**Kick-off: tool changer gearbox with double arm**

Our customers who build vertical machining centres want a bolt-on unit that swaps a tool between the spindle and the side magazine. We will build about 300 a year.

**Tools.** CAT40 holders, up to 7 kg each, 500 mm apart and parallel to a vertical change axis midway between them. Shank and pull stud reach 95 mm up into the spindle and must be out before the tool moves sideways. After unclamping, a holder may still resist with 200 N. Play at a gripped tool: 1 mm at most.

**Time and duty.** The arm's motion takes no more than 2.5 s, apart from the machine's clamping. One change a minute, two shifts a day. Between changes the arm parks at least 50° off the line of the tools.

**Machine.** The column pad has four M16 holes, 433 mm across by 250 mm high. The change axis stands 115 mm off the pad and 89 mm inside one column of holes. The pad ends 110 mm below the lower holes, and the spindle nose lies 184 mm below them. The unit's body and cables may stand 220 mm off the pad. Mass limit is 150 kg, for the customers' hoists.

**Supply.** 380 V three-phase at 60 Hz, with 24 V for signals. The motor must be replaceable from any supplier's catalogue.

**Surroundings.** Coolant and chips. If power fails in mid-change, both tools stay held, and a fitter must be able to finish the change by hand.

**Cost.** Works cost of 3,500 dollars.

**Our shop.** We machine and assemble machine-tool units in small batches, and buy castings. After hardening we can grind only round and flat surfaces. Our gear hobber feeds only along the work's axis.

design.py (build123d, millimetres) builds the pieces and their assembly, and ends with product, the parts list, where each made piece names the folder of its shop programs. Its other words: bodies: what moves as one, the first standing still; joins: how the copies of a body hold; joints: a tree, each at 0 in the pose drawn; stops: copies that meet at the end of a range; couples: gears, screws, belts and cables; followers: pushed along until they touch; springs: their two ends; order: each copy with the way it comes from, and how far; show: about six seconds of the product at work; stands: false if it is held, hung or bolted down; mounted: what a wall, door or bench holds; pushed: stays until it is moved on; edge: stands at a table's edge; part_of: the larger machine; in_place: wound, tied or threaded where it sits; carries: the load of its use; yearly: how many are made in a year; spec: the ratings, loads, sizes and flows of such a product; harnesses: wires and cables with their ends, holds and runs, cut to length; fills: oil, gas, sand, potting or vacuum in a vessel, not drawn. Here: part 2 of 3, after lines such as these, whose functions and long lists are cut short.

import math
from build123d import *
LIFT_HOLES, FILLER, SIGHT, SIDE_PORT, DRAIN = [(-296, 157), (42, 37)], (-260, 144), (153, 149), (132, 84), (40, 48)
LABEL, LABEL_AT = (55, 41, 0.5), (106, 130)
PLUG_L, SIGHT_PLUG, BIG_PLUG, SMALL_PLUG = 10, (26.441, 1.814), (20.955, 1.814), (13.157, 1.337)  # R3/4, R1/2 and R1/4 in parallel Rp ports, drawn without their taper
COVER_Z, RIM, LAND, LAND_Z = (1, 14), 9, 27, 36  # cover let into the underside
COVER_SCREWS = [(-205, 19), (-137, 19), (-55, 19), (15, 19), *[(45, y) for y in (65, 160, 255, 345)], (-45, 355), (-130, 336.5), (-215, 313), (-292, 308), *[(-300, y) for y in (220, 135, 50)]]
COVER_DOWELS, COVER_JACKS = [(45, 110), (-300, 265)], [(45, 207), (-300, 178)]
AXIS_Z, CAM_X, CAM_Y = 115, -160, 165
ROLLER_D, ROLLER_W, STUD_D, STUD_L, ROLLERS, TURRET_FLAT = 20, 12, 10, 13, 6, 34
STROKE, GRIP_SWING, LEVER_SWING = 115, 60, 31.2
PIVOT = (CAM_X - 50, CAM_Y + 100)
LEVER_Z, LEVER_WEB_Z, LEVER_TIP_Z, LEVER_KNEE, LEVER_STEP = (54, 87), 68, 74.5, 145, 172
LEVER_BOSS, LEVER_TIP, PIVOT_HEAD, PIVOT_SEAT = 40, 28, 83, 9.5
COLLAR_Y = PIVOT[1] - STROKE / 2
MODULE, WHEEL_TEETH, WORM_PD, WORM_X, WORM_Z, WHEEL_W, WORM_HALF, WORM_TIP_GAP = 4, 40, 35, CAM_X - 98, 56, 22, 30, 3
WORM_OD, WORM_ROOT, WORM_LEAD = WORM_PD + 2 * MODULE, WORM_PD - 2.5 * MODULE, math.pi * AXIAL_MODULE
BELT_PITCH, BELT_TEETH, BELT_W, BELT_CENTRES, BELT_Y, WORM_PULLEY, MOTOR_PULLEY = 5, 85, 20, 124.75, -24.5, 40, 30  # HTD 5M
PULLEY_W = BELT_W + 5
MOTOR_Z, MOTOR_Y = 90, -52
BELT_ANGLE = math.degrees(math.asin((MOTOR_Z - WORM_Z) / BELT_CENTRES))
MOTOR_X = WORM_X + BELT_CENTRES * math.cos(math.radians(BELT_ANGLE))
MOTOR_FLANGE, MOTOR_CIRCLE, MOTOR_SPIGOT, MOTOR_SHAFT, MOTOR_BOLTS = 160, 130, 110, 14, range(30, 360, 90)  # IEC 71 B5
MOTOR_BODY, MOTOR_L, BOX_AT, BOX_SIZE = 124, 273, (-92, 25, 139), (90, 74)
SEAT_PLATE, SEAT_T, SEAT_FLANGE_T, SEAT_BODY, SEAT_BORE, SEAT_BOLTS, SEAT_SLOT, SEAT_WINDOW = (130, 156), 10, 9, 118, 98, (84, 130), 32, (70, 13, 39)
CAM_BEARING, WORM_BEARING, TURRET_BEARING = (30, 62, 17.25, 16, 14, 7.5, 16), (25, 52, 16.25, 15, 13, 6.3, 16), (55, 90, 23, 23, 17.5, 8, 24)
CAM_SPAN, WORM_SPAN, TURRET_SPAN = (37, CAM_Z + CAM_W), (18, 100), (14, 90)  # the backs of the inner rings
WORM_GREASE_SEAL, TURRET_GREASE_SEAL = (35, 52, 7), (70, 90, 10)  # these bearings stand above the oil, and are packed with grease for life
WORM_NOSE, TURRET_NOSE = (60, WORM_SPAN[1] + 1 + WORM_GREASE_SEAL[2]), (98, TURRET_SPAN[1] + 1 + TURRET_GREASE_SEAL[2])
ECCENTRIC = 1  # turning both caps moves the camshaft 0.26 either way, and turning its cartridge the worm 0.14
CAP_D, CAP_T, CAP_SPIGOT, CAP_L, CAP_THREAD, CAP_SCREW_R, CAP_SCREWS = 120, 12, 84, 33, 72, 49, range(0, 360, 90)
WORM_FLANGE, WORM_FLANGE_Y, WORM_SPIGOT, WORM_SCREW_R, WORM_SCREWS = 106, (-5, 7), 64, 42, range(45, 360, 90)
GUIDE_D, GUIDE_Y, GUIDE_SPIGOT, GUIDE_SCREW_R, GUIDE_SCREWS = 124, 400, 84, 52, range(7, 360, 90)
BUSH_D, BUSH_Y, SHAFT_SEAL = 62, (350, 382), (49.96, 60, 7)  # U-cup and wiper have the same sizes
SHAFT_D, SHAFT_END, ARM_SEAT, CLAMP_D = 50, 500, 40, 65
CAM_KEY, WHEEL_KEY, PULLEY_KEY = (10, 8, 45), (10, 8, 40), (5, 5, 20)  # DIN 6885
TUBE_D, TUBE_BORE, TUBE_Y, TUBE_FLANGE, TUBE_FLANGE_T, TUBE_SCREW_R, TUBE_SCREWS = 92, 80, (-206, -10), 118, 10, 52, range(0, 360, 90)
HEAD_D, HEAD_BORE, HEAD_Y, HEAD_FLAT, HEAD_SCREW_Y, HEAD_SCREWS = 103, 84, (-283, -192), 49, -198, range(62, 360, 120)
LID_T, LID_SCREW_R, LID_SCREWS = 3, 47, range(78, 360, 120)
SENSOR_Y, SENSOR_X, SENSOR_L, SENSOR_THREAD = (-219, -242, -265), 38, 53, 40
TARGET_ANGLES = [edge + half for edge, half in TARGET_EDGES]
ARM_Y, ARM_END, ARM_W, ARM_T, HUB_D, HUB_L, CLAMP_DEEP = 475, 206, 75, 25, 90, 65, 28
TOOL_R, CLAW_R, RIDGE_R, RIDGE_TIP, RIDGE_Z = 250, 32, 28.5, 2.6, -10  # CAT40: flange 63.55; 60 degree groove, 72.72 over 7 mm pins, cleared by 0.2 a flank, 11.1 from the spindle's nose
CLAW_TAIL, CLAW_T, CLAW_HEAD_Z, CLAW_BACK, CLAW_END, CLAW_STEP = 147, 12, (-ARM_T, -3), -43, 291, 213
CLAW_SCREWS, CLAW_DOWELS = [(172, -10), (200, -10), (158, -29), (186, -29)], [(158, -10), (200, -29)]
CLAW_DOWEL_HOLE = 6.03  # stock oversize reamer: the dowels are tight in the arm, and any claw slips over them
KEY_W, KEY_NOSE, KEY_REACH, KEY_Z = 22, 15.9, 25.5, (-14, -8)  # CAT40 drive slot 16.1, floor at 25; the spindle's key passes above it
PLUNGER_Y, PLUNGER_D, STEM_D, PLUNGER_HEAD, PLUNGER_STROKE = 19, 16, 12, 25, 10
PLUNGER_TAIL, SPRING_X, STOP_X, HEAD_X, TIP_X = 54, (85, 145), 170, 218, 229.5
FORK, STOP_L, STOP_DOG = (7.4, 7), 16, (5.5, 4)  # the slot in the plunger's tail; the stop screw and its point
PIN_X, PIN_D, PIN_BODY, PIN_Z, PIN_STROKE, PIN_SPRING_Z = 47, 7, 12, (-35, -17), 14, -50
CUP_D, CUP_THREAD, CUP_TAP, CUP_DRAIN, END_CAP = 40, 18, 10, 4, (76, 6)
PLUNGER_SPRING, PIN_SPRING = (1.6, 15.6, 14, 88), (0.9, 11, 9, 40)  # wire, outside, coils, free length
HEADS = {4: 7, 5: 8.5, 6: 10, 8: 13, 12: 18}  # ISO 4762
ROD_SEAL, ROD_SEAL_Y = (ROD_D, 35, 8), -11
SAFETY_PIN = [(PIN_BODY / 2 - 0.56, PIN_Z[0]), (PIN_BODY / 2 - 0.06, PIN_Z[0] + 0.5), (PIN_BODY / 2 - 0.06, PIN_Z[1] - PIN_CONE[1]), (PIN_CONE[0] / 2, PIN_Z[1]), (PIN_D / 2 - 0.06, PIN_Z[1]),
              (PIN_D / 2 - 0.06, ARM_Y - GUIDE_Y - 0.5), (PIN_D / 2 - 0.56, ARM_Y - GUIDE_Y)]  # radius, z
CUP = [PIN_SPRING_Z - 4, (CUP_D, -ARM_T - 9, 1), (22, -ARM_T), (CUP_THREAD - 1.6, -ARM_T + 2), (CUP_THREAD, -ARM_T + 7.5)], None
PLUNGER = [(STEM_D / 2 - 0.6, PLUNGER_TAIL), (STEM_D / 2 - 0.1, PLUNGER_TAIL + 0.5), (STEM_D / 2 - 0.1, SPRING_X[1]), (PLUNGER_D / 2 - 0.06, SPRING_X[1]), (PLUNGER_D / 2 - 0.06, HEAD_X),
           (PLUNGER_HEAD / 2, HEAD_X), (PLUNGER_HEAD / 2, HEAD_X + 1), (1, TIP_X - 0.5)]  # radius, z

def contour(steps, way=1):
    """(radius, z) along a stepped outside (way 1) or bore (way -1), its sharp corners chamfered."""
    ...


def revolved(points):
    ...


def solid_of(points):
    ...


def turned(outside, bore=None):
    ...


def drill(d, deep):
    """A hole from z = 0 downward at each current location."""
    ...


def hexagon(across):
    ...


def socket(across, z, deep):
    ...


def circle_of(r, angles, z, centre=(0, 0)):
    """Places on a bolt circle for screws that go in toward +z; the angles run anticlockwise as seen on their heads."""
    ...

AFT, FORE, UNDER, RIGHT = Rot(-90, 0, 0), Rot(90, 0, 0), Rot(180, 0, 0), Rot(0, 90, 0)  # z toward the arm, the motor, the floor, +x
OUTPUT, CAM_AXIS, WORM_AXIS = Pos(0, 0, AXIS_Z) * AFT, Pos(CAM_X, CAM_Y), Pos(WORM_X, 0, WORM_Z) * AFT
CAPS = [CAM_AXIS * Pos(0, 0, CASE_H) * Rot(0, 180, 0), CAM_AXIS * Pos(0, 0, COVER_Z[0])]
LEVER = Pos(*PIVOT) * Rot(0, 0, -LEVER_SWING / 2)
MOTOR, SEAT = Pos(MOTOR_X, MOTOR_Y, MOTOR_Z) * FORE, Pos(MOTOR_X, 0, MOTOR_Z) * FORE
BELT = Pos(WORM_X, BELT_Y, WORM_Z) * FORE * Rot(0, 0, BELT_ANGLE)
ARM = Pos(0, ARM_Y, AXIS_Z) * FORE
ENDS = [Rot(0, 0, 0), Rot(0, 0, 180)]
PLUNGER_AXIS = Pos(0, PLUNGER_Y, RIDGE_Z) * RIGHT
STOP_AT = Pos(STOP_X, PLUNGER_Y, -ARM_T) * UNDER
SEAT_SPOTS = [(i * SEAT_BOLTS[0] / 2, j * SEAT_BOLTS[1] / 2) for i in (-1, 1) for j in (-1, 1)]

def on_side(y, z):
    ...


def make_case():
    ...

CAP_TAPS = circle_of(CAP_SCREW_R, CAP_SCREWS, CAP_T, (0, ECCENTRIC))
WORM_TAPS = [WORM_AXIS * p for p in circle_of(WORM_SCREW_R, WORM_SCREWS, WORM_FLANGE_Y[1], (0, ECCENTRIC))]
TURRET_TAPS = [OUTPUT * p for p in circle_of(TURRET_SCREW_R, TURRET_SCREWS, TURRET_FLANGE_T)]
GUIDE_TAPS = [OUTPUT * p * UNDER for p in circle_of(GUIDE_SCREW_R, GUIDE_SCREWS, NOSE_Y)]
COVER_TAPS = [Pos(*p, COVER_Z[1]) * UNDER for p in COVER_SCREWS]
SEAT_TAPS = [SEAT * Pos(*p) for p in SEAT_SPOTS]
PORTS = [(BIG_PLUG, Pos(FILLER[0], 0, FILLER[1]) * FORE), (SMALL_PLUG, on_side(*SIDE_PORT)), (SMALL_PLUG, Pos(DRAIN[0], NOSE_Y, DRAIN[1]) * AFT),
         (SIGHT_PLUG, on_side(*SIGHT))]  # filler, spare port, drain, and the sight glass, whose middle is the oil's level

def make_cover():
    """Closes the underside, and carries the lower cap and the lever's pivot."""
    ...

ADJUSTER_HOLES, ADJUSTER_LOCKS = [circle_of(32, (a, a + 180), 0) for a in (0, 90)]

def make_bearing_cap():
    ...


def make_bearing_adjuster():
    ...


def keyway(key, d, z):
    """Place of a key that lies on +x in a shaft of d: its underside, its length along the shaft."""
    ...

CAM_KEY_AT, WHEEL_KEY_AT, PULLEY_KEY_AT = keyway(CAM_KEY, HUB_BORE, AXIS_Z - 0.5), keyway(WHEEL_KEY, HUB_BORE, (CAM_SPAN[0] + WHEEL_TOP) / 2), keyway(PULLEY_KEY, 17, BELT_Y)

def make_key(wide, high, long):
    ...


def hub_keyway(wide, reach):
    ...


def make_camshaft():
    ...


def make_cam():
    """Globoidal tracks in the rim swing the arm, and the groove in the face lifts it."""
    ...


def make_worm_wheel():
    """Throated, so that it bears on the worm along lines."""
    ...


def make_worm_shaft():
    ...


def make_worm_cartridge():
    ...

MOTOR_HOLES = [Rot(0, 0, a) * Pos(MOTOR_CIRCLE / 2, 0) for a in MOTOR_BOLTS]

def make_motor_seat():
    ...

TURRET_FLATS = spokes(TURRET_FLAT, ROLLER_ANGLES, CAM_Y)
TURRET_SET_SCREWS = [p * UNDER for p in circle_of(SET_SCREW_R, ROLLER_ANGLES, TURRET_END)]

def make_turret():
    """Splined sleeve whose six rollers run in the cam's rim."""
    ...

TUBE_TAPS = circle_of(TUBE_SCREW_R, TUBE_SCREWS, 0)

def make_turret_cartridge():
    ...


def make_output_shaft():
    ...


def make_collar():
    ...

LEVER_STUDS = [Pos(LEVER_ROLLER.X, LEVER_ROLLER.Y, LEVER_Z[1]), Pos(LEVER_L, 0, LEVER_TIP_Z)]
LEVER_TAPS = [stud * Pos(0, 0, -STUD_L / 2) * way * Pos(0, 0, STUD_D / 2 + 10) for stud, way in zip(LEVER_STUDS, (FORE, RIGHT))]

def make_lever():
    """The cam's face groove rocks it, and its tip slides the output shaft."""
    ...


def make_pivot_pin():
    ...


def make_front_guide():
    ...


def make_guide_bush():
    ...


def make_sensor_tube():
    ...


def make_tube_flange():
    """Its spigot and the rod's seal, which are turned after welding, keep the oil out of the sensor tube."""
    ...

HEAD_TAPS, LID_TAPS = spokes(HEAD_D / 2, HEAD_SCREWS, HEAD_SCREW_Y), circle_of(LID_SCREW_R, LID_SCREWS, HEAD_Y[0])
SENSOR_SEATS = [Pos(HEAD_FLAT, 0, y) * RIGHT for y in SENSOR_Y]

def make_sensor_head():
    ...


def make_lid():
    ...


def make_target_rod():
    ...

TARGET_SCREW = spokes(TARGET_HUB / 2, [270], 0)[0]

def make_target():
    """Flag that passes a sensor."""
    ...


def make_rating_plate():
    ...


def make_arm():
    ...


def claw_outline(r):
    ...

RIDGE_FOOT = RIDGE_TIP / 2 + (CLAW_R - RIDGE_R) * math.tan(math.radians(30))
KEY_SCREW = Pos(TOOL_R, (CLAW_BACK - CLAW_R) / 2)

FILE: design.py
def make_claw():
    with BuildPart() as claw:
        extrude(claw_outline(RIDGE_R), CLAW_HEAD_Z[0], dir=(0, 0, 1))
        with Locations((TOOL_R, 0, RIDGE_Z)):  # leaves the ridge for the holder's V groove
            for side in (Rot(0, 0, 0), UNDER):
                add(side * solid_of([(RIDGE_R, RIDGE_TIP / 2), (CLAW_R, RIDGE_FOOT), (CLAW_R, 20)]), mode=Mode.SUBTRACT)
        with Locations((ARM_END + 0.3, 0, -CLAW_T)):
            Box(100, 100, 20, align=(Align.MAX, Align.CENTER, Align.MAX), mode=Mode.SUBTRACT)
        with Locations((CLAW_STEP, 0, CLAW_HEAD_Z[1])):  # clears the spindle's nose
            Box(100, 100, 20, align=(Align.MIN, Align.CENTER, Align.MIN), mode=Mode.SUBTRACT)
        with Locations((TOOL_R, 0, KEY_Z[0])):
            Box(KEY_W, 100, 20, align=(Align.CENTER, Align.CENTER, Align.MIN), mode=Mode.SUBTRACT)
        with Locations(*CLAW_SCREWS):
            drill(11, 6.5)
            drill(6.6, CLAW_T)
        with Locations(*CLAW_DOWELS):
            drill(CLAW_DOWEL_HOLE, CLAW_T)
        with Locations(KEY_SCREW):
            drill(4.5, ARM_T)
    return claw.part


def key_outline():
    """The nose tapers, because it enters the holder's slot on an arc."""
    half = [(KEY_W / 2 - 0.02, CLAW_BACK), (KEY_W / 2 - 0.02, -CLAW_R - 1.5), (KEY_NOSE / 2, -CLAW_R + 0.5), (KEY_NOSE / 2 - 0.8, -KEY_REACH - 1), (KEY_NOSE / 2 - 1.8, -KEY_REACH)]
    with BuildSketch() as outline:
        Polygon(*half, *[(-x, y) for x, y in half[::-1]], align=None)
        fillet([v for v in vertices() if abs(v.Y - half[2][1]) < 0.01], 3.5)
    return outline.sketch


def make_tool_key():
    with BuildPart() as key:
        extrude(Pos(0, 0, KEY_Z[0]) * key_outline(), KEY_Z[1] - KEY_Z[0], dir=(0, 0, 1))
        with Locations((0, KEY_SCREW.position.Y)):  # M4, tapped right through the thin key
            Hole(2)
    return key.part


STOP_SLOT, STOP_SLOT_SIZE = Pos(3.5, 0, STOP_X + PLUNGER_STROKE / 2) * RIGHT, (STOP_DOG[0] + 0.2, 10, STOP_DOG[0] + PLUNGER_STROKE)


def make_plunger():
    with BuildPart() as plunger:
        add(solid_of(PLUNGER))
        add(STOP_SLOT * make_key(*STOP_SLOT_SIZE), mode=Mode.SUBTRACT)
        with Locations((0, 0, PLUNGER_TAIL)):  # the fork passes the safety pin's stem, but not its cone
            Box(20, FORK[0], 2 * FORK[1], mode=Mode.SUBTRACT)
        with Locations((RIDGE_Z, 0, HEAD_X)):  # flat, flush with the arm, that clears the spindle's nose
            Box(10, PLUNGER_HEAD, 20, align=(Align.MAX, Align.CENTER, Align.CENTER), mode=Mode.SUBTRACT)
    return plunger.part


def make_safety_pin():
    """Wedges the plunger against the holder once the arm has left the front guide."""
    return solid_of(SAFETY_PIN)


CUP_HOLES = circle_of(14, (0, 180), CUP[0][0])


def make_spring_cup():
    with BuildPart() as cup:
        add(turned(*CUP))
        drill(PIN_BODY, -PIN_SPRING_Z)
        Hole(CUP_DRAIN / 2)  # lets coolant out and air in
        with Locations(*CUP_HOLES):  # for a pin spanner
            drill(4, 4)
    return cup.part


def make_end_cap():
    with BuildPart() as cap:
        Cylinder(END_CAP[0] / 2, END_CAP[1], align=(Align.CENTER, Align.CENTER, Align.MIN))
        Hole(6.5)
    return cap.part


def make_spring(spring, long):
    return turned([0, (spring[1], long, 0)], [0, (spring[1] - 2 * spring[0], long, 0)])


# Bought parts
def make_screw(d, long):
    with BuildPart() as screw:
        add(turned([-long, (d, 0), (HEADS[d], d)]))
        socket(round(0.8 * d), d, 0.55 * d)
    return screw.part


def make_bolt(long):
    with BuildPart() as bolt:
        extrude(hexagon(13), 5.3)
        add(turned([-long, (8, 0), (12, 1, 0)]))
    return bolt.part


def make_grub(d, long):
    with BuildPart() as grub:
        add(turned([-long, (d, 0)]))
        socket(d / 2, 0, long / 2)
    return grub.part


def make_dog_screw(d, long):
    with BuildPart() as screw:
        add(turned([-long, (STOP_DOG[0], STOP_DOG[1] - long), (d, 0)]))
        socket(d / 2, 0, 5)
    return screw.part


def make_ring(bore, outside, long):
    return turned([0, (outside, long, 0.3)], [0, (bore, long, 0.3)])


def make_dowel(d, long):
    return turned([0, (d, long)])


def make_o_ring(bore, cord):
    return Torus((bore + cord) / 2, cord / 2)


def make_lock_nut(d, outside, long):
    with BuildPart() as nut:
        add(turned([0, (outside, long, 1.5)], [0, (d, long)]))
        with PolarLocations(outside / 2, 4):
            Box(4, 5, 3 * long, mode=Mode.SUBTRACT)
    return nut.part


def make_seal(d, outside, long):
    """Its lip as it lies on the shaft, its rubber rim with the allowance for pressing."""
    r, rim = d / 2, outside / 2 + 0.1
    return revolved([(r + 1.5, 0), (rim, 0), (rim, long - 0.5), (rim - 0.5, long), (rim - 2, long), (rim - 2, 2), (r + 2.5, 2), (r + 2.5, long - 1), (r + 1, long - 1), (r, long - 2.2), (r + 1.5, 2)])


def raceway(bearing, z):
    """Radius of the outer raceway, z from the inner ring's back."""
    bore, outside, wide, _, _, roller, _ = bearing
    return (bore + outside) / 4 + roller / 2 + (wide / 2 - z) * math.tan(math.radians(14))


def make_outer_ring(bearing):
    _, outside, wide, _, ring, _, _ = bearing
    front = wide - ring
    return revolved([(raceway(bearing, front), front), (outside / 2, front), (outside / 2, wide - 1), (outside / 2 - 1, wide), (raceway(bearing, wide), wide)])


def make_inner_ring(bearing):
    """Cone with its rollers, without the cage."""
    bore, _, _, long, _, roller, count = bearing
    r = [raceway(bearing, z) - roller for z in (0.2 * long, 0.87 * long)]
    with BuildPart() as ring:
        add(revolved([(bore / 2 + 1, 0), (r[0] + 2, 0), (r[0] + 2, 0.2 * long), (r[0], 0.2 * long), (r[1], 0.87 * long), (r[1] + 1, 0.87 * long), (r[1] + 1, long), (bore / 2, long), (bore / 2, 1)]))
        with PolarLocations(raceway(bearing, 0.54 * long) - roller / 2 - 0.04, count):
            add(Pos(0, 0, 0.54 * long) * Rot(0, -14, 0) * Solid.make_cylinder(roller / 2 * math.cos(math.radians(14)), 0.6 * long, Plane.XY.offset(-0.3 * long)))
    return ring.part


def make_roller():
    """Cam follower: its ring turns on needles, but is drawn as one with the stud."""
    with BuildPart() as roller:
        add(turned([-STUD_L, (STUD_D + 0.03, 0), (13, 1, 0), (ROLLER_D, 1 + ROLLER_W)]))
        socket(4, 1 + ROLLER_W, 3)
    return roller.part


BELT_SLANT = math.degrees(math.asin((WORM_PULLEY - MOTOR_PULLEY) * BELT_PITCH / (2 * math.pi * BELT_CENTRES)))
BELT_RUN = BELT_CENTRES * math.cos(math.radians(BELT_SLANT))
PULLEY_SCREW = Pos(16.5, 0, PULLEY_W / 2 + 5) * RIGHT


def make_pulley(teeth, bore, hub, first):
    r = teeth * BELT_PITCH / (2 * math.pi)
    with BuildPart() as pulley:
        with BuildSketch():
            Circle(r - 0.57)
            with PolarLocations(r - 1.2, teeth, first):
                Circle(1.55, mode=Mode.SUBTRACT)
        extrude(amount=PULLEY_W / 2, both=True)
        with Locations((0, 0, PULLEY_W / 2 - 0.75), (0, 0, 0.75 - PULLEY_W / 2)):
            Cylinder(r + 3, 1.5)
        if hub:
            add(turned([0, (33, PULLEY_W / 2 + hub)]))
        add(solid_of(contour([-PULLEY_W / 2, (bore, PULLEY_W / 2 + hub)], -1)), mode=Mode.SUBTRACT)
        hub_keyway(PULLEY_KEY[0], bore / 2 + 2.3)
        if hub:
            with Locations(PULLEY_SCREW):
                drill(5, 10)
    return pulley.part


def belt_loop(out):
    r1, r2 = [n * BELT_PITCH / (2 * math.pi) + out for n in (WORM_PULLEY, MOTOR_PULLEY)]
    side = Vector(0, 1).rotate(Axis.Z, -BELT_SLANT)
    a, b = side * r1, Vector(BELT_CENTRES, 0) + side * r2
    with BuildLine() as loop:
        Line(a, b)
        ThreePointArc(b, (BELT_CENTRES + r2, 0), (b.X, -b.Y))
        Line((b.X, -b.Y), (a.X, -a.Y))
        ThreePointArc((a.X, -a.Y), (-r1, 0), a)
    return loop.edges()


def make_belt():
    spots, gone = [], 0
    for line, teeth in zip(belt_loop(0), belt_loop(-1.2)):
        spots += [teeth @ ((s - gone) / line.length) for s in range(0, BELT_TEETH * BELT_PITCH, BELT_PITCH) if gone <= s < gone + line.length]
        gone += line.length
    with BuildPart() as belt:
        with BuildSketch():
            with Locations(*spots):
                Circle(1.4)
            add(Face(Wire(belt_loop(1.2)), [Wire(belt_loop(-0.57))]))
        extrude(amount=BELT_W / 2, both=True)
    return belt.part


def make_motor():
    """Housing of the brake motor, with the brake's own lead: z = 0 on its flange's face, the fan cowl toward +z."""
    with BuildPart() as motor:
        add(turned([-3.5, (MOTOR_SPIGOT - 0.02, 0), (MOTOR_FLANGE, 10, 1.5), (102, 37), (120, 52, 5), (MOTOR_BODY, 178, 1), (140, 236, 1), (145, MOTOR_L, 0)]))
        fillet(motor.edges().group_by(Axis.Z)[-1], 21)
        with BuildSketch(*[Plane.XZ.rotated((0, 0, a + 75)) for a in MOTOR_BOLTS]):  # ribs of the flange
            Polygon((50, 10), (76, 10), (58, 38), (50, 38), align=None)
        extrude(amount=2.5, both=True)
        with BuildSketch(Plane.XY.offset(MOTOR_L)):  # air grille
            for r in (45, 35, 25):
                Circle(r)
                Circle(r - 6, mode=Mode.SUBTRACT)
            with PolarLocations(0, 3, 15, 180):
                Rectangle(100, 4, mode=Mode.SUBTRACT)
            Circle(15)
        extrude(amount=-12, mode=Mode.SUBTRACT)
        with Locations((0, 0, MOTOR_L)):  # rim of the grille
            Torus(48.5, 1.5)
        with Locations(Rot(0, 0, 40) * Pos(70, 0, 207.5)):  # lap of the brake's cover
            Box(1.6, 12, 57)
        with BuildSketch(Plane.YZ.offset(BOX_AT[0])) as rim:  # terminal box
            with Locations(BOX_AT[1:]):
                RectangleRounded(*BOX_SIZE, 10)
        extrude(amount=42, taper=5)
        extrude(rim.sketch, -28, taper=14)
        with BuildSketch(Plane.YZ.offset(BOX_AT[0])):
            with Locations(BOX_AT[1:]):
                RectangleRounded(BOX_SIZE[0] + 6, BOX_SIZE[1] + 6, 12)
        extrude(amount=2, both=True)
        with Locations(Pos(BOX_AT[0] + 14, BOX_AT[1] + BOX_SIZE[0] / 2, BOX_AT[2] + 14) * AFT):  # knock-out
            add(Pos(0, 0, -2.6) * make_ring(17, 20, 3), mode=Mode.SUBTRACT)
        with Locations(GLAND):
            add(turned([-12, (24, -6), (18, 0)]))
        with BuildLine() as brake_lead:
            Spline((-75, 56, 170), (-64, 60, 185), (-32, 56, 186), tangents=((0, 0, 1), (1, -0.5, 0)))
        with BuildSketch(Plane(brake_lead.line @ 0)):
            Circle(3)
        sweep()
        with Locations(Rot(0, 0, 106) * Pos(69, 0, 186) * RIGHT):  # screw of the brake's cover
            add(turned([0, (10, 4, 2)]))
        with Locations(*[Rot(0, 0, a) * Pos(69, 0, 231) * RIGHT for a in (53, 84)]):  # its rivets
            add(turned([0, (5, 2, 0.8)]))
        with Locations(Rot(0, 0, 200) * Pos(82, 0, 250) * RIGHT):  # brake release screw
            add(make_screw(6, 12))
        with Locations(*[Pos(0, 0, 10) * p for p in MOTOR_HOLES]):
            drill(10, 10)
        Hole(MOTOR_SHAFT / 2 + 0.03)
    return motor.part


GLAND = Pos(BOX_AT[0] + 22, BOX_AT[1] + BOX_SIZE[0] / 2 + 6, BOX_AT[2] - 8) * AFT


def make_motor_shaft():
    with BuildPart() as shaft:
        add(turned([-30, (MOTOR_SHAFT - 0.01, MOTOR_L + 30)]))
        add(keyway(PULLEY_KEY, MOTOR_SHAFT, -16) * make_key(*PULLEY_KEY))
        with Locations((8, 0, MOTOR_L + 30), (-8, 0, MOTOR_L + 30)):  # flats for turning by hand
            Box(4, 20, 44, mode=Mode.SUBTRACT)
    return shaft.part


def make_sensor():
    return turned([0, (12, SENSOR_THREAD), (10.5, SENSOR_L - 8), (6, SENSOR_L)])  # barrel, lamp ring, cable sleeve


def make_thin_nut(d, across):
    with BuildPart() as nut:
        extrude(hexagon(across), 4)
        Hole(d / 2)
    return nut.part


def make_clamp_ring():
    """Locking assembly, as tightened."""
    with BuildPart() as ring:
        add(turned([0, (CLAMP_D + 0.04, 20, 1.5)], [0, (ARM_SEAT - 0.06, 20, 1.5)]))
        with Locations((0, 0, 20)):
            with PolarLocations((CLAMP_D + ARM_SEAT) / 4, 14):
                Cylinder(HEADS[6] / 2, 6, align=(Align.CENTER, Align.CENTER, Align.MIN))
    return ring.part


def make_sight_glass():
    with BuildPart() as glass:
        add(turned([-PLUG_L, (SIGHT_PLUG[0], 0)]))
        socket(17, 0, 5)
    return glass.part


def both_ways(axis, span, inward):
    """A pair of taper roller bearings, each with its inner ring's back on one end of the span."""
    return [axis * Pos(0, 0, z) * (Rot(0, 0, 0) if (k == 0) == inward else UNDER) for k, z in enumerate(span)]


if __name__ == "__main__":
    cam_bearings, worm_bearings, turret_bearings = both_ways(CAM_AXIS, CAM_SPAN, False), both_ways(WORM_AXIS, WORM_SPAN, True), both_ways(OUTPUT, TURRET_SPAN, True)
    targets = [OUTPUT * Pos(0, 0, y) * Rot(0, 0, a) for y, a in zip(SENSOR_Y, TARGET_ANGLES)]
    ends = [ARM * end for end in ENDS]
    motor_pulley = Pos(MOTOR_X, BELT_Y, MOTOR_Z) * FORE
    first_tooth = 90 - BELT_SLANT + BELT_ANGLE

    def copies(piece, places):
        return [place * piece for place in places]

    assembly = Compound(children=[
        Pos() * make_case(),  # Case-1
        Pos() * make_cover(),  # Cover-1
        *copies(make_screw(8, 16), [p * Pos(0, 0, 4.5) for p in COVER_TAPS]),  # Cover screw
        *copies(make_dowel(8, 20), [Pos(*p, COVER_Z[1] - 10) for p in COVER_DOWELS]),  # Cover dowel
        PORTS[0][1] * make_grub(BIG_PLUG[0], PLUG_L),  # Filler plug-1
        *copies(make_grub(SMALL_PLUG[0], PLUG_L), [place for _, place in PORTS[1:3]]),  # Drain plug
        on_side(*SIGHT) * make_sight_glass(),  # Sight glass-1
        on_side(*LABEL_AT) * make_rating_plate(),  # Rating plate-1
        *copies(make_bearing_cap(), CAPS),  # Bearing cap
        *copies(make_bearing_adjuster(), CAPS),  # Bearing adjuster
        *copies(make_o_ring(79, 3), [cap * Pos(0, ECCENTRIC, 19) for cap in CAPS] + [OUTPUT * Pos(0, 0, 368)]),  # Cap O-ring
        *copies(make_o_ring(58, 2), [cap * Pos(0, 0, 15.35) for cap in CAPS]),  # Adjuster O-ring
        *copies(make_grub(4, 10), [cap * p * Pos(0, 0, -1) for cap in CAPS for p in ADJUSTER_LOCKS]),  # Adjuster set screw
        *copies(make_screw(6, 16), [cap * p * Pos(0, 0, 5.5) for cap in CAPS for p in CAP_TAPS]),  # Cap screw
        CAM_AXIS * make_camshaft(),  # Camshaft-1
        CAM_AXIS * Pos(0, 0, AXIS_Z) * make_cam(),  # Cam-1
        CAM_AXIS * Pos(0, 0, WORM_Z) * make_worm_wheel(),  # Worm wheel-1
        CAM_AXIS * CAM_KEY_AT * make_key(*CAM_KEY),  # Cam key-1
        CAM_AXIS * WHEEL_KEY_AT * make_key(*WHEEL_KEY),  # Wheel key-1
        *copies(make_inner_ring(CAM_BEARING), cam_bearings),  # Cam bearing inner ring
        *copies(make_outer_ring(CAM_BEARING), cam_bearings),  # Cam bearing outer ring
        WORM_AXIS * make_worm_shaft(),  # Worm shaft-1
        WORM_AXIS * make_worm_cartridge(),  # Worm cartridge-1
        *copies(make_inner_ring(WORM_BEARING), worm_bearings),  # Worm bearing inner ring
        *copies(make_outer_ring(WORM_BEARING), worm_bearings),  # Worm bearing outer ring
        worm_bearings[0] * UNDER * make_lock_nut(25, 38, 12),  # Worm nut-1
        WORM_AXIS * Pos(0, 0, WORM_FLANGE_Y[0]) * make_seal(20, 52, 8),  # Worm seal-1
        WORM_AXIS * Pos(0, 0, WORM_NOSE[1]) * UNDER * make_seal(*WORM_GREASE_SEAL),  # Worm grease seal-1
        WORM_AXIS * Pos(0, ECCENTRIC, 16) * make_o_ring(59, 3),  # Worm O-ring-1
        *copies(make_screw(8, 16), [p * Pos(0, 0, 3.5) for p in WORM_TAPS]),  # Worm flange screw
        WORM_AXIS * PULLEY_KEY_AT * make_key(*PULLEY_KEY),  # Pulley key-1
        Pos(WORM_X, BELT_Y, WORM_Z) * FORE * make_pulley(WORM_PULLEY, 17, 0, first_tooth),  # Worm pulley-1
        Pos(WORM_X, BELT_Y - PULLEY_W / 2, WORM_Z) * FORE * make_lock_nut(17, 28, 10),  # Pulley nut-1
        BELT * make_belt(),  # Belt-1
        motor_pulley * make_pulley(MOTOR_PULLEY, MOTOR_SHAFT, 10, first_tooth + BELT_RUN / BELT_PITCH * 360 / MOTOR_PULLEY),  # Motor pulley-1
        motor_pulley * PULLEY_SCREW * Pos(0, 0, -1.5) * make_grub(5, 6),  # Pulley set screw-1
        SEAT * make_motor_seat(),  # Motor seat-1
        *copies(make_ring(8.4, 16, 1.6), [p * Pos(0, 0, SEAT_T) for p in SEAT_TAPS]),  # Seat washer
        *copies(make_bolt(25), [p * Pos(0, 0, SEAT_T + 1.6) for p in SEAT_TAPS]),  # Seat bolt
        MOTOR * make_motor(),  # Motor-1
        MOTOR * make_motor_shaft(),  # Motor shaft-1
        *copies(make_ring(8.4, 16, 1.6), [MOTOR * Pos(0, 0, 10) * p for p in MOTOR_HOLES]),  # Motor washer
        *copies(make_bolt(20), [MOTOR * Pos(0, 0, 11.6) * p for p in MOTOR_HOLES]),  # Motor bolt
        OUTPUT * make_turret(),  # Turret-1
        *copies(make_roller(), [OUTPUT * p for p in TURRET_FLATS] + [LEVER * p for p in LEVER_STUDS]),  # Roller
        *copies(make_grub(6, 6), [OUTPUT * p for p in TURRET_SET_SCREWS] + [LEVER * p * Pos(0, 0, -4) for p in LEVER_TAPS]),  # Roller set screw
        OUTPUT * make_turret_cartridge(),  # Turret cartridge-1
        *copies(make_inner_ring(TURRET_BEARING), turret_bearings),  # Turret bearing inner ring
        *copies(make_outer_ring(TURRET_BEARING), turret_bearings),  # Turret bearing outer ring
        turret_bearings[0] * UNDER * make_lock_nut(55, 75, 14),  # Turret nut-1
        OUTPUT * Pos(0, 0, TURRET_NOSE[1]) * UNDER * make_seal(*TURRET_GREASE_SEAL),  # Turret grease seal-1
        OUTPUT * Pos(0, 0, 46) * make_o_ring(99, 3),  # Turret O-ring-1
        *copies(make_screw(6, 20), [p * Pos(0, 0, 9) for p in TURRET_TAPS]),  # Turret flange screw
        OUTPUT * make_output_shaft(),  # Output shaft-1
        OUTPUT * Pos(0, 0, COLLAR_Y) * make_collar(),  # Collar-1
        OUTPUT * Pos(0, 0, COLLAR_Y - 16) * UNDER * make_lock_nut(40, 58, 14),  # Collar nut-1
        LEVER * make_lever(),  # Lever-1
        LEVER * Pos(0, 0, LEVER_Z[0] + 2) * make_ring(25, 28.06, 25),  # Lever bush-1
        LEVER * make_pivot_pin(),  # Pivot pin-1
        Pos(*PIVOT, COVER_Z[0] + PIVOT_SEAT - 1) * turned([0, (14, 1, 0)], [0, (8.7, 1, 0)]),  # Pivot sealing ring-1
        Pos(*PIVOT, COVER_Z[0] + PIVOT_SEAT - 1) * UNDER * make_screw(8, 35),  # Pivot screw-1
        OUTPUT * make_front_guide(),  # Front guide-1
        OUTPUT * make_guide_bush(),  # Guide bush-1
        OUTPUT * Pos(0, 0, BUSH_Y[1] + SHAFT_SEAL[2] + 1) * UNDER * make_seal(*SHAFT_SEAL),  # Shaft seal-1
        OUTPUT * Pos(0, 0, GUIDE_Y - SHAFT_SEAL[2]) * make_seal(*SHAFT_SEAL),  # Shaft wiper-1
        *copies(make_screw(6, 25), [p * Pos(0, 0, 15) for p in GUIDE_TAPS]),  # Guide screw
        OUTPUT * make_target_rod(),  # Target rod-1
        *copies(make_target(), targets),  # Target
        *copies(make_grub(6, 8), [p * TARGET_SCREW for p in targets]),  # Target set screw
        OUTPUT * make_tube_flange(),  # Tube flange-1
        OUTPUT * Pos(0, 0, 5) * make_o_ring(85, 3),  # Tube O-ring-1
        OUTPUT * Pos(0, 0, ROD_SEAL_Y) * make_seal(*ROD_SEAL),  # Rod seal-1
        OUTPUT * make_sensor_tube(),  # Sensor tube-1
        *copies(make_screw(5, 20), [OUTPUT * p * Pos(0, 0, TUBE_FLANGE_T) for p in TUBE_TAPS]),  # Tube screw
        OUTPUT * make_sensor_head(),  # Sensor head-1
        *copies(make_grub(5, 5), [OUTPUT * p * Pos(0, 0, -0.55) for p in HEAD_TAPS]),  # Head set screw
        OUTPUT * Pos(0, 0, HEAD_Y[0]) * make_lid(),  # Lid-1
        *copies(make_screw(4, 10), [OUTPUT * p * Pos(0, 0, LID_T) for p in LID_TAPS]),  # Lid screw
        *copies(make_sensor(), [OUTPUT * p * Pos(0, 0, SENSOR_X - HEAD_FLAT) for p in SENSOR_SEATS]),  # Sensor
        *copies(make_thin_nut(12, 17), [OUTPUT * p for p in SENSOR_SEATS]),  # Sensor nut
        ARM * make_arm(),  # Arm-1
        ARM * Pos(0, 0, CLAMP_DEEP - ARM_T) * UNDER * make_clamp_ring(),  # Clamp ring-1
        ARM * Pos(0, 0, -ARM_T) * UNDER * make_end_cap(),  # End cap-1
        ARM * Pos(0, 0, -ARM_T - END_CAP[1]) * UNDER * make_screw(12, 30),  # End screw-1
        *copies(make_claw(), ends),  # Claw
        *copies(make_screw(6, 16), [end * Pos(*p, -6.5) for end in ends for p in CLAW_SCREWS]),  # Claw screw
        *copies(make_dowel(6, 20), [end * Pos(*p, 1 - ARM_T) for end in ends for p in CLAW_DOWELS]),  # Claw dowel
        *copies(make_tool_key(), [end * Pos(TOOL_R, 0) for end in ends]),  # Tool key
        *copies(make_screw(4, 16), [end * KEY_SCREW * Pos(0, 0, CLAW_HEAD_Z[0]) * UNDER for end in ends]),  # Key screw
        *copies(make_plunger(), [end * PLUNGER_AXIS for end in ends]),  # Plunger
        *copies(make_spring(PLUNGER_SPRING, SPRING_X[1] - SPRING_X[0]), [end * PLUNGER_AXIS * Pos(0, 0, SPRING_X[0]) for end in ends]),  # Plunger spring
        *copies(make_dog_screw(8, STOP_L), [end * STOP_AT * Pos(0, 0, 5.3) for end in ends]),  # Stop screw
        *copies(make_thin_nut(8, 13), [end * STOP_AT for end in ends]),  # Stop nut
        *copies(make_safety_pin(), [end * Pos(PIN_X, PLUNGER_Y) for end in ends]),  # Safety pin
        *copies(make_spring(PIN_SPRING, PIN_Z[0] - PIN_SPRING_Z), [end * Pos(PIN_X, PLUNGER_Y, PIN_SPRING_Z) for end in ends]),  # Pin spring
        *copies(make_spring_cup(), [end * Pos(PIN_X, PLUNGER_Y) for end in ends]),  # Spring cup
    ])


def names(piece, count):
    return [f"{piece}-{k + 1}" for k in range(count)]


def spot(place, z=0):
    return [round(v, 3) for v in (place * Pos(0, 0, z)).position]


def thread(male, d, pitch, start, end):
    return [{"male": male, "d": d, "pitch": pitch, "from": [0, 0, start], "to": [0, 0, end]}]


def made(name, material, finish, **more):
    return {name: {"folder": name.lower().replace(" ", "_"), "material": material, "finish": finish, **more}}


def bought(name, what, grams, material="steel", finish="blackened steel", **more):
    return {name: {"bought": what, "material": material, "finish": finish, "grams": grams, **more}}


def bearing(name, what, grams):
    return {k: v for ring, share in (("inner", 0.67), ("outer", 0.33)) for k, v in bought(f"{name} {ring} ring", what, round(grams * share), "bearing steel 100Cr6", "ground steel").items()}


def put(copies, way, far, **more):
    return {"put": [copies] if isinstance(copies, str) else copies, "from": way, "travel": far, **more}


def rings(name, k):
    return [f"{name} inner ring-{k}", f"{name} outer ring-{k}"]


def cap_group(k, out, inward):
    return {"group": f"cap {k}", "steps": [put(f"Bearing adjuster-{k}", UP, 10), put(f"Adjuster O-ring-{k}", inward, 10), put(f"Bearing cap-{k}", inward, 25), put(f"Cap O-ring-{k}", inward, 20)]}


def outward(place):
    return [b - a for a, b in zip(spot(place), spot(place, 1))]


def lead(name, unit, place, way, long, kind, d, cores):
    ends = {"unit": {"on": unit, "by": "lead", "at": spot(place), "out": outward(place)}, "machine": {"by": "open", "at": way[-1], "out": [a - b for a, b in zip(*way[-2:])]}}
    return {"name": name, "ends": ends, "runs": [["unit", long, *way[:-1], "machine"]],
            "cables": [{"kind": kind, "d": d, "from": "unit", "to": "machine", "cores": [[net, str(k + 1), str(k + 1), colour, amps] for k, (net, colour, amps) in enumerate(cores)]}]}


SENSOR_LEADS = [("GRIP", [[145, -218, 95], [200, -240, 45], [260, -280, 6], [363, -314, 3]], 340), ("HOME", [[145, -240, 95], [200, -255, 42], [262, -295, 6], [370, -335, 3]], 350),
                ("BRAKE", [[145, -262, 95], [200, -272, 38], [260, -312, 6], [360, -356, 3]], 340)]
MOTOR_LEAD = [[-212, -172, 196], [-245, -158, 196], [-285, -140, 160], [-325, -120, 125]], 195
UP, DOWN, TO_ARM, TO_MOTOR, TO_RIGHT = [0, 0, 1], [0, 0, -1], [0, 1, 0], [0, -1, 0], [1, 0, 0]
GREEN, BLACK, IRON, ALLOY, CASE_STEEL, C45, MILD = "#d3e2cb paint", "blackened steel", "cast iron", "alloy steel 42CrMo4", "case-hardening steel 16MnCr5", "steel C45", "mild steel S235"
NITRIDING = "nitriding steel 31CrMoV9"
MOTOR_NAME = "brake motor IEC 71 B5, 0.37 kW, 220/380 V three-phase, 1720 rpm, spring brake 4 N m, second shaft end"
STANDARD = {"Cover screw": "ISO4762 M8x16", "Cover dowel": "ISO2338 8x20", "Cap screw": "ISO4762 M6x16", "Worm flange screw": "ISO4762 M8x16", "Pulley set screw": "ISO4026 M5x6",
            "Seat washer": "ISO7089 M8", "Seat bolt": "ISO4017 M8x25", "Motor bolt": "ISO4017 M8x20", "Roller set screw": "ISO4026 M6x6", "Turret flange screw": "ISO4762 M6x20",
            "Pivot screw": "ISO4762 M8x35", "Guide screw": "ISO4762 M6x25", "Target set screw": "ISO4026 M6x8", "Tube screw": "ISO4762 M5x20", "Head set screw": "ISO4026 M5x5",
            "Lid screw": "ISO4762 M4x10", "End screw": "ISO4762 M12x30", "Claw screw": "ISO4762 M6x16", "Claw dowel": "ISO2338 6x20", "Key screw": "ISO4762 M4x16",
            "Stop nut": "ISO4035 M8", "Cap O-ring": "ORING 79x3", "Adjuster O-ring": "ORING 58x2", "Worm O-ring": "ORING 59x3", "Turret O-ring": "ORING 99x3",
            "Tube O-ring": "ORING 85x3", "Adjuster set screw": "ISO4026 M4x10", "Motor washer": "ISO7089 M8"}  # the third cap O-ring is the front guide's
ARM_ENDS = [(k + 1, ARM * end) for k, end in enumerate(ENDS)]

product = {
    "name": "Tool changer gearbox with double arm",
    "yearly": 300,
    "part_of": "vertical machining centre",
    "stands": False,
    "mounted": ["Case-1"],  # in service on the column, with the motor up and the arm down
    "edge": [0, 1, GUIDE_Y],  # the arm swings in free air beyond the column
    "pieces": {
        **made("Case", IRON, GREEN), **made("Cover", IRON, GREEN), **made("Motor seat", IRON, GREEN), **made("Rating plate", "aluminium 5052-H32", "#44549a paint"),
        **made("Bearing cap", C45, BLACK, threads=thread(False, CAP_THREAD, 1.5, 0, 8)), **made("Bearing adjuster", C45, BLACK, threads=thread(True, CAP_THREAD, 1.5, 0, 8)),
        **made("Camshaft", ALLOY, "ground steel"), **made("Cam", NITRIDING, "steel"), **made("Worm wheel", "bronze CuSn12", "bronze"),
        **made("Worm shaft", NITRIDING, "ground steel"), **made("Worm cartridge", C45, GREEN),
        **made("Turret", ALLOY, "steel"), **made("Turret cartridge", C45, GREEN),
        **made("Output shaft", ALLOY, "ground steel", threads=thread(False, 12, 1.75, 0, 30)), **made("Collar", CASE_STEEL, "ground steel"),

        **made("Lever", ALLOY, "steel"), **made("Pivot pin", CASE_STEEL, "ground steel"), **made("Front guide", C45, GREEN), **made("Guide bush", "bronze CuSn12", "bronze"),
        **made("Target rod", "hardened shaft steel", "ground steel", threads=thread(True, 12, 1.75, 3, 18)), **made("Target", MILD, "steel"),
        **made("Tube flange", MILD, BLACK), **made("Sensor tube", MILD, BLACK),
        **made("Sensor head", MILD, BLACK, threads=[{"male": False, "d": 12, "pitch": 1, "from": spot(p), "to": spot(p, -7)} for p in SENSOR_SEATS]), **made("Lid", MILD, BLACK),
        **made("Arm", ALLOY, BLACK, threads=[{"male": False, "d": CUP_THREAD, "pitch": 1.5, "from": spot(end * Pos(PIN_X, PLUNGER_Y), -ARM_T), "to": spot(end * Pos(PIN_X, PLUNGER_Y), CUP_TAP - ARM_T)} for end in ENDS]),
        **made("End cap", MILD, BLACK), **made("Claw", ALLOY, BLACK), **made("Tool key", ALLOY, BLACK),
        **made("Plunger", ALLOY, "ground steel"), **made("Safety pin", ALLOY, "ground steel"), **made("Spring cup", C45, BLACK, threads=thread(True, CUP_THREAD, 1.5, 2 - ARM_T, 7.5 - ARM_T)),
        **made("Plunger spring", "spring steel", "steel"), **made("Pin spring", "spring steel", "steel"),
        **{name: {"bought": size} for name, size in STANDARD.items()},
        **bearing("Cam bearing", "tapered roller bearing 30206 P5", 230), **bearing("Worm bearing", "tapered roller bearing 30205 P5", 150),
        **bearing("Turret bearing", "tapered roller bearing 32011 P5", 560),
        **bought("Roller", "cam follower 20 x 12, plain stud 10, for roller gear cams", 38, "bearing steel 100Cr6", "ground steel"),
        **bought("Lever bush", "wrapped bronze bush 25 x 28 x 25", 26, "phosphor bronze", "bronze"),
        **bought("Cam key", "parallel key DIN6885 A 10 x 8 x 45, steel C45", 27, C45, "steel"), **bought("Wheel key", "parallel key DIN6885 A 10 x 8 x 40, steel C45", 24, C45, "steel"),
        **bought("Pulley key", "parallel key DIN6885 A 5 x 5 x 20, steel C45", 4, C45, "steel"),
        **bought("Pulley nut", "self-locking slotted shaft nut M17x1", 28, threads=thread(False, 17, 1, 0, 10)),
        **bought("Worm nut", "self-locking slotted shaft nut M25x1.5", 55, threads=thread(False, 25, 1.5, 0, 12)),
        **bought("Collar nut", "self-locking slotted shaft nut M40x1.5", 145, threads=thread(False, 40, 1.5, 0, 14)),
        **bought("Turret nut", "self-locking slotted shaft nut M55x2", 215, threads=thread(False, 55, 2, 0, 14)),
        **bought("Clamp ring", "locking assembly 40 x 65, 920 N m", 294, finish="steel"),
        **bought("Worm seal", "rotary shaft seal 20 x 52 x 8, type A, nbr", 24, "rubber NBR", "black rubber"),
        **bought("Worm grease seal", "rotary shaft seal 35 x 52 x 7, type A, nbr", 15, "rubber NBR", "black rubber"),
        **bought("Turret grease seal", "rotary shaft seal 70 x 90 x 10, type A, nbr", 45, "rubber NBR", "black rubber"),
        **bought("Shaft seal", "rod seal 50 x 60 x 7, nbr u-cup", 6, "rubber NBR", "black rubber"),
        **bought("Shaft wiper", "rod wiper 50 x 60 x 7, nbr, in a steel case", 14, "rubber NBR", "black rubber"),
        **bought("Rod seal", "rod and shaft seal 20 x 35 x 8, nbr", 8, "rubber NBR", "black rubber"),
        **bought("Pivot sealing ring", "bonded seal M8, 8.7 x 14 x 1, nitrile, 400 bar", 0.6, finish="zinc steel"),
        **bought("Stop screw", "dog-point set screw ISO 4028 M8 x 16, 45H", 4, threads=thread(True, 8, 1.25, 0, STOP_DOG[1] - STOP_L)),
        **bought("Filler plug", "taper breather plug R1/2, steel, hexagon socket 10, sintered vent", 22, finish="steel", threads=thread(True, *BIG_PLUG, 0, -PLUG_L)),
        **bought("Drain plug", "taper screw plug DIN906 R1/4, steel, hexagon socket 7", 8, finish="steel", threads=thread(True, *SMALL_PLUG, 0, -PLUG_L)),  # the first shuts the spare port
        **bought("Sight glass", "oil sight plug R3/4, clear, hexagon socket 17", 5, "PC", "clear", threads=thread(True, *SIGHT_PLUG, 0, -PLUG_L)),
        **bought("Worm pulley", "timing pulley HTD 5M, 40 teeth, 20 mm belt, bore 17, keyway", 560), **bought("Belt", "timing belt HTD 5M, 20 wide, endless, 425 long, 85 teeth", 30, "rubber", "black rubber", flexible=True),
        **bought("Motor pulley", "timing pulley HTD 5M, 30 teeth, 20 mm belt, bore 14, keyway", 340, threads=[{"male": False, "d": 5, "pitch": 0.8, "from": spot(PULLEY_SCREW), "to": spot(PULLEY_SCREW, -7)}]),
        **bought("Motor", MOTOR_NAME, 10600, "aluminium A380", "black paint"), **bought("Motor shaft", MOTOR_NAME, 400, finish="steel"),
        **bought("Sensor", "inductive sensor M12, flush, 4 mm, PNP 24 V, with lead", 25, "brass C360", "nickel", threads=thread(True, 12, 1, 0, SENSOR_THREAD)),
        **bought("Sensor nut", "hex lock nut M12x1, 17 across flats, 4 high", 4, "brass C360", "nickel", threads=thread(False, 12, 1, 0, 4))},
    "bodies": {
        "frame": ["Case-1"],
        "rotor": ["Motor shaft-1", "Motor pulley-1", "Pulley set screw-1"],
        "worm": ["Worm shaft-1", *names("Worm bearing inner ring", 2), "Worm nut-1", "Pulley key-1", "Worm pulley-1", "Pulley nut-1"],
        "cam": ["Camshaft-1", "Cam-1", "Worm wheel-1", "Cam key-1", "Wheel key-1", *names("Cam bearing inner ring", 2)],
        "turret": ["Turret-1", *names("Roller", ROLLERS), *names("Roller set screw", ROLLERS), *names("Turret bearing inner ring", 2), "Turret nut-1"],
        "lever": ["Lever-1", "Lever bush-1", "Roller-7", "Roller-8", "Roller set screw-7", "Roller set screw-8"],
        "arm": ["Output shaft-1", "Collar-1", "Collar nut-1", "Target rod-1", *names("Target", 3), *names("Target set screw", 3), "Arm-1", "Clamp ring-1", "End cap-1", "End screw-1",
                *names("Claw screw", 8), *names("Claw dowel", 4), *[c for piece in ("Claw", "Tool key", "Key screw", "Stop screw", "Stop nut", "Spring cup", "Plunger spring", "Pin spring") for c in names(piece, 2)]],
        **{f"{body} {k}": [f"{piece}-{k}"] for body, piece in (("plunger", "Plunger"), ("pin", "Safety pin")) for k in (1, 2)}},
    "joins": [  # the target rod, spring cups, pivot screw, key screws and roller set screws also get thread-locking compound
        ["Cover-1", "Case-1", "glue"],  # anaerobic flange sealant, which seals while the screws hold
        ["Rating plate-1", "Case-1", "glue"], ["Tube flange-1", "Sensor tube-1", "weld"],
        ["Cam-1", "Camshaft-1", "press"], ["Worm wheel-1", "Camshaft-1", "press"],  # light fits: keys carry the torque, shoulder and bearings the thrust
        ["Guide bush-1", "Front guide-1", "press"], ["Lever bush-1", "Lever-1", "press"],
        ["Worm seal-1", "Worm cartridge-1", "press"], ["Worm grease seal-1", "Worm cartridge-1", "press"], ["Turret grease seal-1", "Turret cartridge-1", "press"],
        ["Shaft seal-1", "Front guide-1", "press"], ["Shaft wiper-1", "Front guide-1", "press"], ["Rod seal-1", "Tube flange-1", "press"],
        ["Clamp ring-1", "Output shaft-1", "press"], ["Clamp ring-1", "Arm-1", "press"],  # it slips in, and its own screws spread it once the arm is aligned
        *[[c, "Case-1", "press"] for c in names("Cover dowel", 2)], *[[c, "Arm-1", "press"] for c in names("Claw dowel", 4)],
        *[[c, "Turret-1" if k < ROLLERS else "Lever-1", "press"] for k, c in enumerate(names("Roller", ROLLERS + 2))],
        *[[c, f"{shaft}-1", "press"] for name, shaft in (("Cam", "Camshaft"), ("Worm", "Worm shaft"), ("Turret", "Turret")) for c in names(f"{name} bearing inner ring", 2)]],
    "joints": [
        {"name": "motor", "type": "hinge", "on": "frame", "moves": "rotor", "at": spot(MOTOR), "axis": TO_ARM},
        {"name": "worm", "type": "hinge", "on": "frame", "moves": "worm", "at": spot(WORM_AXIS, WORM_SPAN[0]), "axis": TO_ARM},
        {"name": "cam", "type": "hinge", "on": "frame", "moves": "cam", "at": spot(CAM_AXIS, AXIS_Z), "axis": UP},
        {"name": "swing", "type": "hinge", "on": "frame", "moves": "turret", "at": spot(OUTPUT, TURRET_SPAN[1]), "axis": TO_MOTOR},
        {"name": "lever", "type": "hinge", "on": "frame", "moves": "lever", "at": spot(LEVER, LEVER_WEB_Z), "axis": UP, "range": [0, LEVER_SWING]},
        {"name": "plunge", "type": "slide", "on": "turret", "moves": "arm", "at": spot(OUTPUT, CAM_Y), "axis": TO_ARM, "range": [0, STROKE]},  # the cam's closed groove sets both ends
        *[{"name": f"pin {k}", "type": "slide", "on": "arm", "moves": f"pin {k}", "at": spot(end * Pos(PIN_X, PLUNGER_Y)), "axis": TO_MOTOR, "range": [0, PIN_STROKE]} for k, end in ARM_ENDS],
        *[{"name": f"plunger {k}", "type": "slide", "on": "arm", "moves": f"plunger {k}", "at": spot(end * PLUNGER_AXIS, STOP_X), "axis": outward(end * PLUNGER_AXIS * UNDER), "range": [0, PLUNGER_STROKE]}
          for k, end in ARM_ENDS]],
    "couples": [
        {"follows": "worm", "drive": "motor", "ratio": MOTOR_PULLEY / WORM_PULLEY, "between": ["Worm pulley-1", "Motor pulley-1"], "belt": "Belt-1"},
        {"follows": "cam", "drive": "worm", "ratio": 1 / WHEEL_TEETH, "between": ["Worm wheel-1", "Worm shaft-1"]},
        {"follows": "plunge", "drive": "lever", "ratio": STROKE / LEVER_SWING, "between": ["Collar-1", "Roller-8"]}],  # truly a sine, within 0.3 of this line
    "followers": [
        *[{"joint": "swing" if k < ROLLERS else "lever", "between": [c, "Cam-1"], "pushed": True} for k, c in enumerate(names("Roller", ROLLERS + 1))],
        *[{"joint": f"pin {k}", "between": [f"Safety pin-{k}", "Front guide-1"], "toward": 1} for k in (1, 2)]],
    "stops": [{"joint": f"plunger {k}", "at": at, "between": [f"Plunger-{k}", f"Stop screw-{k}"]} for k in (1, 2) for at in (0, PLUNGER_STROKE)],
    "springs": [
        *[{"copy": f"Plunger spring-{k}", "from": ["arm", spot(end * PLUNGER_AXIS, SPRING_X[0])], "to": [f"plunger {k}", spot(end * PLUNGER_AXIS, SPRING_X[1])]} for k, end in ARM_ENDS],
        *[{"copy": f"Pin spring-{k}", "from": ["arm", spot(end * Pos(PIN_X, PLUNGER_Y), PIN_SPRING_Z)], "to": [f"pin {k}", spot(end * Pos(PIN_X, PLUNGER_Y), PIN_Z[0])]} for k, end in ARM_ENDS]],
    "order": [
        put("Case-1", UP, 10),
        {"group": "camshaft", "steps": [put("Camshaft-1", UP, 10), put("Cam key-1", TO_RIGHT, 10), put("Cam-1", UP, 75)]}, put("@camshaft", DOWN, 170),
        {"group": "turret cartridge", "steps": [put("Turret cartridge-1", UP, 10), put(rings("Turret bearing", 2), TO_ARM, 40), put("Turret grease seal-1", TO_ARM, 15)]},
        {"group": "turret", "steps": [
            put("Turret-1", UP, 10), *[put(f"Roller-{k + 1}", outward(OUTPUT * p), 15) for k, p in enumerate(TURRET_FLATS)], put(names("Roller set screw", ROLLERS), TO_ARM, 15),
            put("@turret cartridge", TO_MOTOR, 110), put(rings("Turret bearing", 1), TO_MOTOR, 45), put("Turret nut-1", TO_MOTOR, 20), put("Turret O-ring-1", TO_ARM, 140)]},
        put("@turret", TO_MOTOR, 185, aside={c: [-12, 0, 0] for c in ("Camshaft-1", "Cam key-1", "Cam-1")}), put(names("Turret flange screw", 5), TO_MOTOR, 30),
        put(rings("Cam bearing", 2), UP, 40), cap_group(1, UP, DOWN), put("@cap 1", UP, 40), put(names("Cap screw", 4), UP, 25),
        {"group": "shaft", "steps": [put("Output shaft-1", UP, 10), put("Collar-1", TO_MOTOR, 230), put("Collar nut-1", TO_MOTOR, 200)]},
        put("@shaft", TO_ARM, 385),
        {"group": "guide", "steps": [put("Front guide-1", UP, 10), put("Shaft seal-1", TO_MOTOR, 45), put("Guide bush-1", TO_MOTOR, 35), put("Shaft wiper-1", TO_ARM, 10), put("Cap O-ring-3", TO_MOTOR, 25)]},
        put("@guide", TO_ARM, 155), put(names("Guide screw", 4), TO_ARM, 35),
        {"group": "lever", "steps": [put("Lever-1", UP, 10), put(["Lever bush-1", "Roller-7", "Roller-8"], UP, 35), put("Pivot pin-1", UP, 60),
                                     *[put(f"Roller set screw-{ROLLERS + k + 1}", outward(LEVER * p), 15) for k, p in enumerate(LEVER_TAPS)]]},
        put("@lever", DOWN, 105), put("Wheel key-1", TO_RIGHT, 10), put("Worm wheel-1", DOWN, 70), put(rings("Cam bearing", 1), DOWN, 40),
        put(names("Cover dowel", 2), DOWN, 25), put("Cover-1", DOWN, 60), put("Pivot sealing ring-1", DOWN, 15), put([*names("Cover screw", len(COVER_SCREWS)), "Pivot screw-1"], DOWN, 50),
        cap_group(2, DOWN, UP), put("@cap 2", DOWN, 40), put(names("Cap screw", 8)[4:], DOWN, 25),
        put(names("Adjuster set screw", 2), UP, 15), put(names("Adjuster set screw", 4)[2:], DOWN, 15),
        {"group": "worm", "steps": [
            put("Worm cartridge-1", UP, 10), put("Worm O-ring-1", TO_ARM, 100), put(rings("Worm bearing", 2), TO_ARM, 30), put("Worm grease seal-1", TO_ARM, 10), put("Worm shaft-1", TO_ARM, 165),
            put(rings("Worm bearing", 1), TO_MOTOR, 90), put("Worm nut-1", TO_MOTOR, 70), put("Worm seal-1", TO_MOTOR, 55)]},
        put("@worm", TO_MOTOR, 200, lead=WORM_LEAD, at=spot(WORM_AXIS)),  # the cartridge slides in, while the worm turns in its bearings and screws into the wheel
        put(names("Worm flange screw", 4), TO_MOTOR, 30),
        put("Pulley key-1", TO_RIGHT, 6), put("Worm pulley-1", TO_MOTOR, 40), put("Pulley nut-1", TO_MOTOR, 15),
        put("Motor seat-1", TO_MOTOR, 60),
        *[{"put": [f"{piece}-{k + 1}"], "path": [[0, -clear, 0], [0, 0, up / 2]]} for piece, clear in (("Seat washer", 2), ("Seat bolt", 25.5)) for k, (_, up) in enumerate(SEAT_SPOTS)],
        {"group": "motor", "steps": [put(["Motor-1", "Motor shaft-1"], UP, 10), put("Motor pulley-1", TO_ARM, 35), put("Pulley set screw-1", TO_RIGHT, 12)]},
        put("@motor", TO_MOTOR, 50), {"put": ["Belt-1"], "in_place": "wound"},  # endless: the motor's pulley enters its loop, which goes over the worm's with the seat slid in
        *[{"put": [f"{piece}-{k + 1}"], "path": [[0, -clear, 0], [0.4 * p.position.X, 0, 0.4 * p.position.Y]]}
          for piece, clear in (("Motor washer", 2), ("Motor bolt", 20.5)) for k, p in enumerate(MOTOR_HOLES)],
        put("Target rod-1", TO_MOTOR, 25),
        {"group": "tube", "steps": [put("Sensor tube-1", UP, 10), put("Tube flange-1", TO_ARM, 15), put("Rod seal-1", TO_ARM, 25), put("Tube O-ring-1", TO_ARM, 10)]},
        put("@tube", TO_MOTOR, 290), put(names("Tube screw", 4), TO_MOTOR, 25), *[put(c, TO_MOTOR, 70) for c in names("Target", 3)],
        *[put(f"Target set screw-{k + 1}", outward(OUTPUT * Rot(0, 0, a) * TARGET_SCREW), 12) for k, a in enumerate(TARGET_ANGLES)],
        put("Sensor head-1", TO_MOTOR, 95),
        *[put(f"Head set screw-{k + 1}", outward(OUTPUT * p), 10) for k, p in enumerate(HEAD_TAPS)],
        put(names("Sensor", 3), TO_RIGHT, 15), put(names("Sensor nut", 3), TO_RIGHT, 45), put("Lid-1", TO_MOTOR, 10), put(names("Lid screw", 3), TO_MOTOR, 15),
        {"group": "arm", "steps": [
            put("Arm-1", UP, 10), put(names("Claw dowel", 4), TO_MOTOR, 25), put(names("Claw", 2), TO_MOTOR, 25), put(names("Claw screw", 8), TO_MOTOR, 25),
            put(names("Tool key", 2), TO_MOTOR, 15), put(names("Key screw", 2), TO_ARM, 20),
            *[put(f"{piece}-{k}", outward(end * PLUNGER_AXIS), 160) for k, end in ARM_ENDS for piece in ("Plunger spring", "Plunger")],
            put(names("Stop screw", 2), TO_ARM, 15), put(names("Stop nut", 2), TO_ARM, 10)]},
        put("@arm", TO_ARM, 95), put("Clamp ring-1", TO_ARM, 30), put("End cap-1", TO_ARM, 10), put("End screw-1", TO_ARM, 40),
        put(names("Safety pin", 2), TO_ARM, 105), put(names("Pin spring", 2), TO_ARM, 20), put(names("Spring cup", 2), TO_ARM, 40),
        put(["Sight glass-1", "Rating plate-1", "Drain plug-1"], outward(on_side(*SIDE_PORT)), 20), put("Drain plug-2", TO_ARM, 15), put("Filler plug-1", TO_MOTOR, 15)],
